**Background**
Fitters, caretakers and home owners carry hand tools to the job and want to see them all at once. Hardware shops ask us for a low-priced cantilever tool box: upper trays swing outward and uncover a deep compartment below. It will live in vans, sheds and workshops, often damp, but not out in the rain.

**Goals**
- Carry 15 kg of tools in one hand, with up to 2 kg in any upper tray. Snatching the full box up at three times its weight must leave no lasting set.
- Take tools 370 mm long in every compartment.
- Give the deep compartment 95 mm of clear depth and an opening at least 140 mm wide.
- A tray holding 2 kg opens with a pull of at most 40 N, stays level and stays open unaided.
- One padlock secures every compartment.
- Leave 45 mm of room under the handhold for a gloved hand.

**Constraints**
- Volume: 40,000 a year.
- Cost: at most 8 euros ex works, for a shop price near 25 euros.
- Empty mass: at most 3.5 kg.
- Closed, the box fits a shelf bay 550 mm wide, 270 mm deep and 270 mm high, wherever its handhold comes to rest.
- Padlock: the common 40 mm size, with a 6 mm shackle, 21 mm wide and 22 mm high inside.
- No sharp or raw edge along the rims of the compartments.
- We are a general metalware maker with presses, brakes, roll forming, tube and wire bending, arc and resistance welding, turning, and wet and powder paint. Suppliers nearby do injection moulding, die casting, aluminium extrusion, plating, cold heading and springs.

# The design

**1. What the hand lifts**

With 15 kg inside, the box weighs about 18 kg, or 180 N. A snatch at three times that is 540 N. The tools set the inside, the shelf sets the outside, and the price rules out any piece that does only one small job.

**2. One layer of two trays**

- I choose two half-width trays side by side on a deep base. The body is 430 x 200 mm, each tray is 96 mm wide and 46 mm high, and 8 mm separates them.
- A second layer would add 46 mm to a box that stands 245 mm high with its grips up. That makes 291 mm, and the shelf allows 270.
- A single full-width tray would have to travel 140 mm to one side. Its middle would then hang 40 mm outside the base wall.
- The base rim stands 111 mm above the bench. Between floor ribs and tray floors 107 mm stays clear.

**3. Links that rest on both sides of upright**

- Each tray end hangs on two equal links, 65 mm between holes and 39 mm apart, so the tray stays level. Drawer slides would add bought parts.
- Closed, the links lean 37° toward the centre; open, 37° outward. Travel is 2 x 65 x sin 37° = 78 mm and the tray rises 13 mm on the way. At both ends its floor lies on the base rim and its weight holds it there.
- With both trays out, the opening is 2 x (4 + 78) = 164 mm. A 50 mm link at this lean gives only 128 mm. A 75 mm link would put its lower end 5 mm outside the base wall.
- A loaded tray with lid and handle weighs about 3 kg, so the first pull is 30 N x tan 37° = 23 N, plus friction.
- Links are 16 x 2 mm DC01 steel.

**4. Two bows that meet in one hand**

- A fixed bar over the top would stand across the opening of the deep compartment. Instead each tray has a folding bow, pivoted on the outer links' upper rivets. The two grips lean together over the middle and fall outward for access.
- The bows lean 23.6°, so in the snatch each leg pulls 540 / 4 / cos 23.6° = 147 N.
- The grip is 16 x 1 mm S235 tube, modulus 166 mm³. With a 90 mm hand in the middle, stress is 147 x 196 / 166 = 174 MPa, against a yield of 235. A 12 x 1 mm tube would see about 330 MPa.
- Each leg is 1.2 mm HC260LA, flat at the eye and curled to a half-round channel 13.8 mm across. Where it enters the grip, stress is 147 x 27.6 / 24 = 169 MPa, against a yield of 260; DC01 is only sure to hold 140. Left flat, the same strip would see over 800 MPa.

**5. A front lid that ties the trays together**

- The links slant more than the legs, so a lifted base pulls the trays apart: 90 N x (tan 37° − tan 23.6°) = 29 N per side, and 68 N if the grips are lifted straight up. A snatch triples both.
- Separate latches would cost pieces. For a lift by both grips, the front lid's inner edge instead folds into a hook over the back lid's upturned ridge, with 6 mm of lap and 2 mm of play. It also covers the gap between the trays.
- The ridge slopes at 75°, so the pull passes about 9 mm above the lid's pivot and draws the lid shut.
- A 9 mm hole in each lid's slope, 13 mm apart, takes the padlock; the hook is notched for the shackle. One lock holds both lids and so both trays.
- Holes and notch stand 120 mm from the middle, toward one end. A fitted lock's shackle can reach 21 mm above the ridge; in the middle it would leave the hand only 30 mm.
- One lid over both trays would have to leave one of them before either could move. Each lid therefore hinges low in its own tray's outer corners and falls open to 122°, where its skirt rests on the tray wall.

**6. Thin sheet, folded rather than drawn**

- Base, end panels and lids are 0.6 mm DC01; the tray shells are 0.4 mm. The 0.6 mm pieces weigh about 1.85 kg, so 0.8 mm sheet would add 0.6 kg and break the mass limit.
- Price decides the shells. A drawn box this deep needs large draw dies and trimming; a folded U with welded ends needs neither.
- Rims are hemmed, which removes the raw edge and stiffens the wall. Seven ribs across the floor, 1.5 mm high, stiffen it, and four embossed feet carry the box.
- The three pivots of a tray end stand in a symmetric row, so one panel serves all four ends.

**7. Pivots that leave room for paint**

- Coating comes after welding and before riveting. Each pivot is a shoulder rivet whose hollow tail is rolled over behind an embossed boss. The shoulder, not the riveter, sets the play: 0.2 mm on links and legs.
- Bosses stand 1 mm proud, so links do not rub the painted walls.
- The lids share the links' rivet. Their thin ears have about 1.6 mm of play, which takes up differences in length between lid and tray.

**Making, at 40,000 boxes a year**

- Shells: embossed (base only), cut and hemmed in progressive dies; walls folded on the brake. Hems come before walls, and embosses stay clear of bends.
- End panels: progressive die, all pivots in one stroke; 13 mm flanges give the electrodes room.
- Lids: pierced flat, hemmed and folded in a progressive die, with open corners so that nothing is drawn.
- Links: both holes and the outline in one stroke of a compound die, so all are equal; tumbled.
- Hem ends on shells, end panels and lids: deburred and rounded before welding and coating.
- Legs: blanked, pressed in a tool that allows for the greater springback of HC260LA, and pierced after forming.
- Grips: cut from stock tube, chamfered, with an 8 mm electrode hole over each tail.
- Rivets: cold-headed C10C in two shoulder lengths, zinc-plated and painted.
- Bought in: sheet, tube, powder and the rivets. The padlock is the owner's.

**Assembly**

1. Spot-weld the ends into the base and tray shells.
2. Push two legs into each grip and spot-weld them in a jig.
3. Phosphate and powder-coat weldments, lids and links.
4. Rivet the links to the open base.
5. Set in each tray and rivet the upper pivots; the outer ones also take the handle.
6. Rivet on the back lid, standing open, then the front lid.
7. Oil and work the pivots; check hook and padlock.

**Check against the brief**

One change asked for below, a catch on each tray, is not yet in the model that follows; it holds up its release.

- 15 kg in one hand, three times in a snatch: 174 MPa in the grip, against 235, and 169 MPa in the legs, against 260, by sum; the whole load path is to be tested. The hook and lid ears then take 3 x 29 = 87 N per side, or 3 x 68 = 204 N if the grips are lifted straight up, not yet summed: their strength has to be worked out before release, and the catches must take what they can't.
- 370 mm tools: met, 416 mm between the end rims of base and trays.
- Deep compartment: met, 107 mm deep against 95, 164 mm opening against 140.
- Tray pull of 40 N: 23 N before friction; to be tested.
- Level, and open unaided: met, by equal links and a rest 37° past upright. Once the coat has worn off the pivots, the 0.4 mm of play in each eye lets the open tray tip by 2 x 0.4 / (39 x cos 37°) = 0.026, or 1.5°.
- One padlock: a 6 mm shackle has 3 mm of play in the holes; closing the lock itself is to be tested, and so is prying at the lids' far end, about 340 mm from the holes.
- Hand room: met, 51 mm against 45, with the padlock on or off. Turned and tilted, the lock reaches an estimated 45 mm from its holes, so it stays 120 - 45 = 75 mm from the middle; half a gloved hand takes about 55 mm.
- Mass: met, about 2.95 kg bare and 3.06 kg coated, against 3.5; the catches have to fit in the 0.44 kg left.
- Shelf, 550 mm wide, 270 mm deep and high: met. 472 mm long over the handles and 245 mm high with grips up; 237 mm deep with grips down.
- Raw edges: met along the rims, by the hems. At the corners the cut ends of the hems could cut through the coat alone, so they are deburred and rounded first, one more operation.
- Damp: to be tested, above all in the welded laps, where powder hardly reaches.
- Cost and volume: not costed, so neither the 8 euros nor the line time for 40,000 boxes is shown; both have to be worked out before release. Folded shells and shared panels, links and rivets serve it; the stronger leg steel and the deburring add to it, and the tray catches asked for below will too.

Trade-offs that stay open:

- Hung full from one grip, the box can bend the lid ears or slip the hook, and a tray opens. It is rated for both grips. People will still lift it by one, and a safe lift that way is missed: each tray needs a catch after all, which holds it to the base. Its place, clear of links, lids and folded handles, the pull it must hold and the way it lets go have to be worked out, and it is to be tested with the full box on one grip. The hook stays, to cover the gap and for the day a catch is left open.
- Only the tray ties its two ends' links together. Pulled far from the middle of the grip it can rack and stick, at an estimated 90 mm with dry pivots. The 40 N pull is to be tried there too; if the tray sticks, the pivots need washers that slide dry, and longer shoulders to make room for them.
- A lid dropped open bends slightly at its ears, and the hook then sits higher, by an estimated 0.7 mm of its 6 mm lap. If repeated drops add to that in test, the ears must be stiffened.
- At the extremes of sheet and coat, a few link pivots will have almost no play and may drag. These tolerances have to be summed, above all where link and leg share a rivet, and the shoulders lengthened to suit.

design.py (build123d, millimetres) builds the pieces and their assembly, and ends with product, the parts list, where each made piece names the folder of its shop programs. Its other words: bodies: what moves as one, the first standing still; joins: how the copies of a body hold; joints: a tree, each at 0 in the pose drawn; stops: copies that meet at the end of a range; loops: pins that close a linkage; order: each copy with the way it comes from, and how far; show: about six seconds of the product at work; set: formed after fitting; carries: the load of its use; yearly: how many are made in a year; spec: the ratings, loads, sizes and flows of such a product.

FILE: design.py
"""Cantilever tool box: a base, two trays on parallel links, two lids and two bow handles."""
from math import asin, atan2, cos, degrees, hypot, radians, sin, tan

from build123d import *


# Base. Heights named _Z are above the floor; places named _Y are those of the front half.
LENGTH, WIDTH, RIM_Z = 430, 200, 111
BASE_T, TRAY_T, END_T, LID_T = 0.6, 0.4, 0.6, 0.6  # sheet
COAT = 0.06  # powder: the pieces are drawn bare, and the fits leave room for it
HEM = 5  # open hems, turned inward
EMBOSS = 1.5  # height of feet and floor ribs
FOOT_D, FOOT_PITCH = 10, (380, 181)
RIB_L, RIB_W, RIB_PITCH, RIBS = 178, 10, 50, 7  # across the floor
BASE_H = RIM_Z - EMBOSS

# Trays, and the end panels of base and trays
TRAY_W, TRAY_H = 96, 46
TRAY_Y, TOP_Z = (TRAY_W - WIDTH) / 2, RIM_Z + TRAY_H
WELD_FLANGE, END_RIM, RIM_HEM, END_R = 13, 7, 4, 1  # flanges, turned-in rim, its hem, inside radius
FLANGE_INSET, FLANGE_CORNER, HEM_GAP = 1, 2, 0.5
BOSS_D, BOSS_H = 8, 1  # embossed round each pivot hole, to keep links and ears off the paint

# Linkage. The outer links' upper pivots lie in the middle of the tray's width, so one end panel serves both ends.
LINK_L, LINK_W, LINK_T, LINK_LEAN, LINK_PITCH = 65, 16, 2, 37, 39
HIGH_Z = 136
LOW_Y, LOW_Z = TRAY_Y - LINK_L * sin(radians(LINK_LEAN)), HIGH_Z - LINK_L * cos(radians(LINK_LEAN))
SWING = 2 * LINK_LEAN  # past upright, until the tray lies on the base's rim again

# Lids. Heights named _H are above the tray's rim.
LID_L, LID_Y, BAND_W, BAND_H, STEP_ANGLE, SKIRT = 435, -102.5, 32, 5, 35, 8.5
LID_R, LID_HEM = 1.5, 3.5  # inside radius of the long bends, hems
RIDGE_Y, RIDGE_H, RIDGE_ANGLE = -4, 20, 75  # to the middle of the sheet
LOCK_D, LOCK_H = 9, 11  # for a 30 or 40 mm padlock, with a shackle of 5 or 6 mm
LOCK_X = 120  # from the middle, to keep the padlock clear of a gloved hand
FLANGE_Y, FLANGE_H = (-62, -15), -5  # turned down along the ends
EAR_R, EAR_ANGLE = 8, 35
EAR_Y, EAR_H = TRAY_Y - LINK_PITCH, HIGH_Z - TOP_Z
# The front lid hooks over the back lid's ridge: it covers the joint, and holds the trays together when the box is lifted.
HOOK_H, UNDER_H, HOOK_PLAY = 12, 18, 2  # where the hook's hem starts, that of the ridge under it, and room for coat and link slack
NOTCH_W, NOTCH_H = 14, 17  # in the hook, for the shackle
HEM_R = 1.5 * LID_T  # outside
SKIRT_HEM = (EAR_Y - LID_Y - HEM_R, BAND_H - SKIRT + HEM_R - EAR_H)  # from the pivot; it stops the open lid on the tray's wall
LID_SWING = 180 - degrees(atan2(*SKIRT_HEM) + asin((WIDTH / 2 + EAR_Y + HEM_R) / hypot(*SKIRT_HEM)))

# Handle: a tube grip, spot-welded over the tails of two pressed channel legs
GRIP_D, GRIP_L, HANDLE_R = 16, 382, 110
GRIP_WALL, GRIP_CHAMFER = 1, 0.3
WELD_HOLE, WELD_AT = 8, 13  # on top, near each end: a 6 mm pin electrode reaches the tail through it
LEG_T, LEG_R, LEG_SPLAY, LEG_CURL = 1.2, 34, 11, 88  # sheet, bow radius, outward slant, half the channel's arc
EYE_W, EYE_FLAT, KINK_R, LEG_FADE = 18, 9, 20, 36  # the eye's width; above it: flat, kink, then the run from flat to channel
LEG_TAIL, TAIL_PLAY = 25, 0.2  # inside the grip
BORE_R = GRIP_D / 2 - GRIP_WALL
LEG_ARC = radians(LEG_CURL) * (2 * BORE_R - TAIL_PLAY - LEG_T)  # the channel's width, laid flat, between its rounded edges
HANDLE_LEAN = degrees(asin((-TRAY_Y - GRIP_D / 2) / HANDLE_R))
HANDLE_SWING = 171.5  # until the legs lie on the base's corners

# Pivots: a semi-tubular shoulder rivet is clinched in a boss; the eyes turn on its shoulder.
# The lids take the links' rivet, so an ear has 0.8 to each side for the scatter of lid and tray lengths.
HEAD_D, HEAD_H = 8.5, 1.5
SHOULDER_D, EYE_D, END_PLAY = 6, 6.4, 0.2  # the end play is what is left after coating
TAIL_D, TAIL_BORE, TAIL_HOLE, CLINCH_D, CLINCH_H = 4, 2.8, 4.4, 6.4, 0.7  # hole and tail are coated before riveting
LINK_EYES, HANDLE_EYES = [LINK_T], [LINK_T, LEG_T]
EYE_X = LENGTH / 2 + BOSS_H + LINK_T


def hem(start, heading, t, hand, length):
    """Adds the mid-line of an open hem to the line being built."""
    turn = JernArc(start, heading, t, 180 * hand)
    Line(turn @ 1, turn @ 1 + (turn % 1) * (length - 1.5 * t))


def channel_line(width, height, t):
    """Mid-line of a shell: floor, two walls and their hems."""
    y, top = (width - t) / 2, height - 1.5 * t
    with BuildLine() as line:
        FilletPolyline((-y, top), (-y, t / 2), (y, t / 2), (y, top), radius=1.5 * t)
        hem((-y, top), (0, 1), t, -1, HEM)
        hem((y, top), (0, 1), t, 1, HEM)
    return line.wire()


def channel(width, height, t):
    with BuildPart() as sheet:
        with BuildSketch(Plane.YZ):
            trace(channel_line(width, height, t).edges(), line_width=t)
        extrude(amount=LENGTH / 2, both=True)
    return sheet.part


def make_base_shell():
    with BuildPart() as shell:
        add(channel(WIDTH, BASE_H, BASE_T))
        for level, mode in ((BASE_T, Mode.ADD), (0, Mode.SUBTRACT)):
            with BuildSketch(Plane.XY.offset(level)):
                with GridLocations(RIB_PITCH, 0, RIBS, 1):
                    SlotOverall(RIB_L + 2 * EMBOSS, RIB_W + 2 * EMBOSS, rotation=90)
            extrude(amount=EMBOSS, taper=45, mode=mode)
            with Locations((0, 0, BASE_T - level - EMBOSS / 2)), GridLocations(*FOOT_PITCH, 2, 2):
                Cone(FOOT_D / 2, FOOT_D / 2 + EMBOSS, EMBOSS, mode=mode)
    return shell.part


def make_tray_shell():
    return channel(TRAY_W, TRAY_H, TRAY_T)


def end_layout(width, height, shell_t):
    """The flat web of an end panel (half width, bottom, top), and its flanges' roots (half length; the side ones' start and end)."""
    bend = END_R + END_T
    x, low = width / 2 - shell_t - bend, shell_t + bend
    return (x, low, height - bend), (x - FLANGE_INSET, low + FLANGE_INSET, height - HEM - HEM_GAP)


def end_panel(width, height, shell_t, holes):
    """Outer face on z = 0, y up; three weld flanges and the hemmed rim stand toward +z, the bosses toward -z."""
    (x, low, top), (u, a, b) = end_layout(width, height, shell_t)
    with BuildPart() as panel:
        with BuildSketch():
            with Locations((0, (low + top) / 2)):
                Rectangle(2 * x, top - low)
        extrude(amount=END_T)
        with Locations(holes):
            for level, mode in ((0, Mode.ADD), (END_T, Mode.SUBTRACT)):
                with Locations((0, 0, level - BOSS_H / 2)):
                    Cone(BOSS_D / 2, BOSS_D / 2 + BOSS_H, BOSS_H, mode=mode)
            Hole(TAIL_HOLE / 2, BOSS_H)
        for start, end, rim in (((-u, low), (u, low), False), ((x, a), (x, b), False), ((-x, b), (-x, a), False), ((u, top), (-u, top), True)):
            along = Vector(start) - Vector(end)
            with BuildSketch(Plane(end, x_dir=Vector(0, 0, 1).cross(along), z_dir=along)):
                with BuildLine():
                    turn = JernArc((0, END_T / 2), (1, 0), END_R + END_T / 2, 90)
                    flat = Line(turn @ 1, ((turn @ 1).X, END_RIM - 1.5 * END_T if rim else WELD_FLANGE))
                    if rim:
                        hem(flat @ 1, (0, 1), END_T, 1, RIM_HEM)
                trace(line_width=END_T)
            extrude(amount=along.length)
        chamfer(panel.edges().group_by(Axis.Z)[-1].group_by(SortBy.LENGTH)[0], FLANGE_CORNER)
    return panel.part


BASE_HOLES = [(side * y, LOW_Z - EMBOSS) for side in (1, -1) for y in (LOW_Y, LOW_Y + LINK_PITCH)]
TRAY_HOLES = [(k * LINK_PITCH, HIGH_Z - RIM_Z) for k in (-1, 0, 1)]


def make_base_end():
    return end_panel(WIDTH, BASE_H, BASE_T, BASE_HOLES)


def make_tray_end():
    return end_panel(TRAY_W, TRAY_H, TRAY_T, TRAY_HOLES)


def ridge(height):
    """The point of the ridge's slope at that height."""
    return RIDGE_Y - (RIDGE_H - height) / tan(radians(RIDGE_ANGLE)), height


def hook(height):
    """The point of the hook at that height: its hem lies along the other lid's slope."""
    return (3 * LID_T + HOOK_PLAY) / sin(radians(RIDGE_ANGLE)) - ridge(height)[0], height


PLAIN_EDGE = [ridge(UNDER_H)]
HOOK_EDGE = [ridge(RIDGE_H), hook(RIDGE_H), hook(HOOK_H)]


def lid_line(edge):
    """Mid-line of a lid: hemmed skirt, band, step, field, and the ridge with its hemmed edge."""
    y, band, field, step = LID_Y + LID_T / 2, BAND_H - LID_T / 2, LID_T / 2, LID_Y + BAND_W
    with BuildLine() as line:
        run = FilletPolyline((y, BAND_H - SKIRT + HEM_R), (y, band), (step, band), (step + (band - field) / tan(radians(STEP_ANGLE)), field),
                             ridge(field), *edge, radius=LID_R + LID_T / 2)
        hem(run @ 0, -(run % 0), LID_T, 1, LID_HEM)
        hem(run @ 1, run % 1, LID_T, -1, LID_HEM)
    return line.wire()


def lid_flanges():
    """The ear and the end flange: their outlines as (y, height, radius), from the end of the bend round to it again."""
    y, tip, bend = EAR_Y - EAR_R, EAR_H - EAR_R / tan(radians(EAR_ANGLE / 2)), END_R + LID_T
    (a, b), ear_top, flange_top = FLANGE_Y, BAND_H - bend, LID_T - bend
    return ([(y, ear_top, 0), (y, tip, EAR_R), (y - tip * tan(radians(EAR_ANGLE)), 0, FLANGE_CORNER), (LID_Y + BAND_W - bend, ear_top, 0)],
            [(a, flange_top, 0), (a, FLANGE_H, FLANGE_CORNER), (b, FLANGE_H, FLANGE_CORNER), (b, flange_top, 0)])


def lid(edge, lock_x):
    """Folded sheet. Its origin lies on the box's centre line, level with the tray's rim."""
    half = LID_L / 2 - END_R - LID_T
    with BuildPart() as sheet:
        with BuildSketch(Plane.YZ):
            trace(lid_line(edge).edges(), line_width=LID_T)
        extrude(amount=half)
        for corners in lid_flanges():
            (start, top, _), end = corners[0], corners[-1][0]
            with BuildSketch(Plane.XZ.offset(-end)):
                with BuildLine():
                    CenterArc((half, top), END_R + LID_T / 2, 0, 90)
                trace(line_width=LID_T)
            extrude(amount=end - start)
            with BuildSketch(Plane.YZ.offset(half + END_R)):
                with BuildLine():
                    outline = FilletPolyline([corner[:2] for corner in corners], radius=[corner[2] for corner in corners[1:-1]])
                    Line(outline @ 0, outline @ 1)
                make_face()
                with Locations((EAR_Y, EAR_H)):
                    Circle(EYE_D / 2, mode=Mode.SUBTRACT)
            extrude(amount=LID_T, dir=(1, 0, 0))
        mirror(about=Plane.YZ)
        with Locations(Location((lock_x, *ridge(LOCK_H)), (RIDGE_ANGLE, 0, 0))):
            Hole(LOCK_D / 2, LID_T)
    return sheet.part


def make_lid():
    return lid(PLAIN_EDGE, -LOCK_X)  # it is turned round in the box


def make_hook_lid():
    with BuildPart() as sheet:
        add(lid(HOOK_EDGE, LOCK_X))
        with BuildSketch(Plane(Location((LOCK_X, *hook(NOTCH_H)), (-RIDGE_ANGLE, 0, 0)))):
            RectangleRounded(NOTCH_W, NOTCH_W, LID_T, align=(Align.CENTER, Align.MIN))
        extrude(amount=3 * LID_T, both=True, mode=Mode.SUBTRACT)
    return sheet.part


LINK_HOLES = [(0, 0), (-LINK_L, 0)]  # upper, lower


def make_link():
    with BuildPart() as link:
        with BuildSketch():
            SlotCenterPoint((-LINK_L / 2, 0), LINK_HOLES[0], LINK_W)
            with Locations(LINK_HOLES):
                Circle(EYE_D / 2, mode=Mode.SUBTRACT)
        extrude(amount=LINK_T)
    return link.part


def make_grip():
    with BuildPart() as grip:
        with BuildSketch(Plane.YZ):
            Circle(GRIP_D / 2)
            Circle(BORE_R, mode=Mode.SUBTRACT)
        extrude(amount=GRIP_L / 2, both=True)
        chamfer(grip.edges().filter_by(GeomType.CIRCLE).group_by(SortBy.RADIUS)[-1], GRIP_CHAMFER)
        with Locations((0, 0, GRIP_D / 2)), GridLocations(GRIP_L - 2 * WELD_AT, 0, 2, 1):
            Hole(WELD_HOLE / 2, GRIP_D / 2)
    return grip.part


def leg_arc(curl):
    """The strip widens from the eye as it curls."""
    return LEG_ARC - (LEG_ARC + LEG_T - EYE_W) * (1 - curl / LEG_CURL)


def leg_section(curl):
    """The leg's strip, each half curled by that angle; its back touches the origin."""
    with BuildSketch() as section:
        if curl:
            r = leg_arc(curl) / 2 / radians(curl)
            with BuildLine() as middle:
                CenterArc((0, r + LEG_T / 2), r, 270 - curl, 2 * curl)
            SlotArc(middle.edge(), LEG_T)
        else:
            with Locations((0, LEG_T / 2)):
                SlotOverall(EYE_W, LEG_T)
    return section.face()


def across(at, heading):
    return Plane(at, x_dir=(0, -1, 0), z_dir=heading)


def leg_strip(section, eye, tail):
    """A section run along the leg's back: flat at the eye, curling up the slant, a channel round the bow."""
    splay = radians(LEG_SPLAY)
    slant = (HANDLE_R - BORE_R - EYE_FLAT - KINK_R * sin(splay) - LEG_R * (1 + sin(splay))) / cos(splay)
    with BuildLine(Plane.XZ) as flat:
        Line((0, -eye), (0, EYE_FLAT))
        kink = JernArc((0, EYE_FLAT), (0, 1), KINK_R, -LEG_SPLAY)
    start, way = flat.wire() @ 1, flat.wire() % 1
    with BuildLine() as bow:
        rise = Line(start + way * LEG_FADE, start + way * slant)
        turn = TangentArc(rise @ 1, rise @ 1 + Vector(-cos(splay), 0, 1 + sin(splay)) * LEG_R, tangent=way)
        Line(turn @ 1, (GRIP_L / 2 - tail - EYE_X, 0, HANDLE_R - BORE_R))
    with BuildPart() as strip:
        sweep(across((0, 0, -eye), (0, 0, 1)) * section(0), flat.wire())
        loft([across(start + way * LEG_FADE * k / 6, way) * section(LEG_CURL * sin(radians(15 * k))) for k in range(7)])
        sweep(across(rise @ 0, way) * section(LEG_CURL), bow.wire())
    return strip.part


def make_handle_leg():
    """Its origin is the middle of the eye, on the face that lies on the link."""
    with BuildPart() as leg:
        with BuildSketch(across((0, 0, 0), (0, 0, 1))):
            add(leg_section(0))
            split(bisect_by=Plane.YZ)
        revolve(axis=Axis.X, revolution_arc=180)
        add(leg_strip(leg_section, 0, LEG_TAIL))
        with Locations(Plane.YZ):
            Hole(EYE_D / 2, 2 * LEG_T)
    return leg.part


def rivet_dome(top):
    return TangentArc((0, top + HEAD_H), (HEAD_D / 2, top + HEAD_H / 3), tangent=(1, 0))


def shoulder_length(eyes):
    return sum(t + 2 * COAT for t in eyes) + END_PLAY


def rivet(eyes):
    """As set. The shoulder seats on the boss, at z = 0; the hollow tail is rolled over behind it."""
    top, bore = shoulder_length(eyes), TAIL_BORE / 2
    with BuildPart() as part:
        with BuildSketch(Plane.XZ):
            with BuildLine():
                Polyline((0, top + HEAD_H), (0, 0), (bore, 0), (bore, -END_T))
                SagittaArc((bore, -END_T), (CLINCH_D / 2, -END_T), -CLINCH_H)
                Polyline((CLINCH_D / 2, -END_T), (TAIL_D / 2, -END_T), (TAIL_D / 2, 0), (SHOULDER_D / 2, 0), (SHOULDER_D / 2, top),
                         (HEAD_D / 2, top), (HEAD_D / 2, top + HEAD_H / 3))
                add(rivet_dome(top))
            make_face()
        revolve(axis=Axis.Z)
    return part.part


def make_link_rivet():
    return rivet(LINK_EYES)


def make_handle_rivet():
    return rivet(HANDLE_EYES)


SIDES = [Rot(0, 0, 0), Rot(0, 0, 180)]  # front half, back half
ENDS = [side * Plane.YZ.offset(-LENGTH / 2).location for side in SIDES]
TRAYS = [side * Pos(0, TRAY_Y, RIM_Z) for side in SIDES]
HANDLES = [side * Pos(0, TRAY_Y, HIGH_Z) * Rot(-HANDLE_LEAN, 0, 0) for side in SIDES]


def pivots(y, z):
    """One place on both ends of both halves, on top of the boss: z points out of the end wall, x up the closed links."""
    lean = (0, TRAY_Y - LOW_Y, HIGH_Z - LOW_Z)
    return [side * Plane((end * (LENGTH / 2 + BOSS_H), y, z), x_dir=lean, z_dir=(end, 0, 0)).location for side in SIDES for end in (-1, 1)]


LOWER = pivots(LOW_Y, LOW_Z) + pivots(LOW_Y + LINK_PITCH, LOW_Z)  # four of the outer links, then four of the inner
UPPER = pivots(TRAY_Y, HIGH_Z) + pivots(TRAY_Y + LINK_PITCH, HIGH_Z)
EARS = pivots(EAR_Y, HIGH_Z)

if __name__ == "__main__":
    base_end, tray_shell, tray_end, link = make_base_end(), make_tray_shell(), make_tray_end(), make_link()
    grip, leg, link_rivet, handle_rivet = make_grip(), make_handle_leg(), make_link_rivet(), make_handle_rivet()
    assembly = Compound(children=[
        Location((0, 0, EMBOSS)) * make_base_shell(),  # Base shell-1
        *[Pos(0, 0, EMBOSS) * end * base_end for end in ENDS],  # Base end
        *[tray * tray_shell for tray in TRAYS],  # Tray shell
        *[tray * end * tray_end for tray in TRAYS for end in ENDS],  # Tray end
        Location((0, 0, TOP_Z)) * make_hook_lid(),  # Hook lid-1
        Location((0, 0, TOP_Z), (0, 0, 180)) * make_lid(),  # Lid-1
        *[place * link for place in UPPER],  # Link
        *[handle * Pos(0, 0, HANDLE_R) * grip for handle in HANDLES],  # Grip
        *[handle * end * Pos(EYE_X, 0, 0) * leg for handle in HANDLES for end in SIDES[::-1]],  # Handle leg
        *[place * link_rivet for place in LOWER + UPPER[4:] + EARS],  # Link rivet
        *[place * handle_rivet for place in UPPER[:4]],  # Handle rivet
    ])

PAINT = "#fa4423 paint"
MATERIALS = {**dict.fromkeys(("Base shell", "Base end", "Tray shell", "Tray end", "Hook lid", "Lid", "Link"), "steel DC01"),
             **dict.fromkeys(("Link rivet", "Handle rivet"), "cold-heading steel C10C"),
             "Handle leg": "steel HC260LA", "Grip": "mild steel S235"}


def put(way, *copies):
    return {"put": list(copies), "from": [way, 0, 0], "travel": 25}


def lower(copy):
    return {"put": [copy], "from": [0, 0, 1], "travel": 60}


def hinge(name, on, moves, place, way, swing, **more):
    return {"name": name, "type": "hinge", "on": on, "moves": moves, "at": list(place.position), "axis": [way, 0, 0], "range": [0, swing], **more}


UNHOOKED = {"front lid": LID_SWING}
bodies = {"base": ["Base shell-1", "Base end-1", "Base end-2"]}
joins = [[f"Base end-{n}", "Base shell-1", "weld"] for n in (1, 2)]  # all welds are spot welds, made in fixtures
joints, loops, stops, linking, hanging, covering = [], [], [], [], [], []
for n, half, way, sheet in ((1, "front", 1, "Hook lid-1"), (2, "back", -1, "Lid-1")):
    tray, cover, handle, shell, first = f"{half} tray", f"{half} lid", f"{half} handle", f"Tray shell-{n}", 2 * n - 1
    bodies |= {tray: [shell], cover: [sheet], handle: [f"Grip-{n}"]}
    joints += [hinge(f"{half} swing", "base", f"link {first}", LOWER[first - 1], way, SWING, after=UNHOOKED),
               hinge(f"{half} level", f"link {first}", tray, UPPER[first - 1], -way, SWING),
               # The range is that with the trays shut and the other grip upright
               hinge(handle, f"link {first}", handle, UPPER[first - 1], way, HANDLE_SWING, holds_by="hand"),
               hinge(cover, tray, cover, EARS[first - 1], way, LID_SWING, **({"after": UNHOOKED} if cover not in UNHOOKED else {}))]
    stops += [*({"joint": f"{half} swing", "at": at, "between": [shell, "Base shell-1"]} for at in (0, SWING)),
              {"joint": cover, "at": 0, "between": [sheet, f"Tray end-{first}"]},
              {"joint": cover, "at": LID_SWING, "between": [sheet, shell]},
              {"joint": handle, "at": 0, "between": [f"Grip-{n}", f"Grip-{3 - n}"]},
              {"joint": handle, "at": HANDLE_SWING, "between": [f"Handle leg-{first}", "Base shell-1"]}]
    welding, legs, tray_rivets, lid_rivets = [], [], [], []
    for k, out in ((first, -way), (first + 1, way)):
        panel = f"Tray end-{k}"
        rivets = inner_pin, handle_pin, lid_pin = f"Link rivet-{k + 8}", f"Handle rivet-{k}", f"Link rivet-{k + 12}"
        bodies[tray] += [panel, *rivets]
        bodies[handle] += [f"Handle leg-{k}"]
        joins += [[panel, shell, "weld"], [f"Handle leg-{k}", f"Grip-{n}", "weld"], *([pin, panel, "stake"] for pin in rivets)]
        for i in (k, k + 4):
            bodies[f"link {i}"] = [f"Link-{i}"]
            joins += [[f"Link rivet-{i}", f"Base end-{1 if out < 0 else 2}", "stake"]]
            if i != first:
                joints += [hinge(f"link {i}", "base", f"link {i}", LOWER[i - 1], way, SWING)]
                loops += [{"between": [f"link {i}", tray], "at": list(UPPER[i - 1].position), "axis": [1, 0, 0]}]
        linking += [put(out, f"Link-{k}", f"Link-{k + 4}"), put(out, f"Link rivet-{k}", f"Link rivet-{k + 4}")]
        welding += [put(out, panel)]
        legs += [put(out, f"Handle leg-{k}")]
        tray_rivets += [put(out, inner_pin, handle_pin)]
        lid_rivets += [put(out, lid_pin)]
    hanging += [{"group": tray, "steps": [{"put": [shell]}, *welding]}, lower(f"@{tray}"),
                {"group": handle, "steps": [{"put": [f"Grip-{n}"]}, *legs]}, lower(f"@{handle}"), *tray_rivets]
    covering = [{"put": [sheet], "path": [[0, 0, 20], [0, -way * 130, 0]]}, *lid_rivets, *covering]
# All weldments are welded and coated before any riveting, and a lid stands open while its rivets are clinched
order = [{"put": ["Base shell-1"]}, put(-1, "Base end-1"), put(1, "Base end-2"), *linking, *hanging, *covering]


def one(seconds, joint, angle):
    return {"move": {joint: angle}, "seconds": seconds}


def both(seconds, **angles):
    return {"move": {f"{half} {joint}": angle for half in ("front", "back") for joint, angle in angles.items()}, "seconds": seconds}

product = {
    "name": "Cantilever tool box", "yearly": 40000,
    "pieces": {name: {"folder": name.lower().replace(" ", "_"), "material": material, "finish": PAINT, **({"set": True} if "rivet" in name else {})}
               for name, material in MATERIALS.items()},
    "bodies": bodies, "joins": joins, "joints": joints, "loops": loops, "stops": stops, "order": order,
    "show": [both(0.9, handle=HANDLE_SWING), one(0.6, "front lid", LID_SWING), one(0.6, "back lid", LID_SWING),
             both(1.3, swing=SWING, handle=180 + HANDLE_LEAN - SWING), both(1, swing=0, handle=HANDLE_SWING),
             one(0.5, "back lid", 0), one(0.5, "front lid", 0), both(0.7, handle=0)],
    # 15 kg in all, of which 2 kg may lie in each tray; each is tried with its greatest share
    "carries": [{"on": ["Base shell-1"], "newtons": 150}, {"on": ["Tray shell-1"], "newtons": 20}, {"on": ["Tray shell-2"], "newtons": 20}],
    "spec": {"size": [None, WIDTH, None], "grams": 2950,
             "work": [{"drive": "front swing", "by": "hand", "out": "front level", "travel": SWING}],
             "loads": [{"on": f"Grip-{n}", "newtons": 90, "way": [0, 0, 1], "at": list((handle * Pos(0, 0, HANDLE_R)).position)} for n, handle in enumerate(HANDLES, 1)]},
}
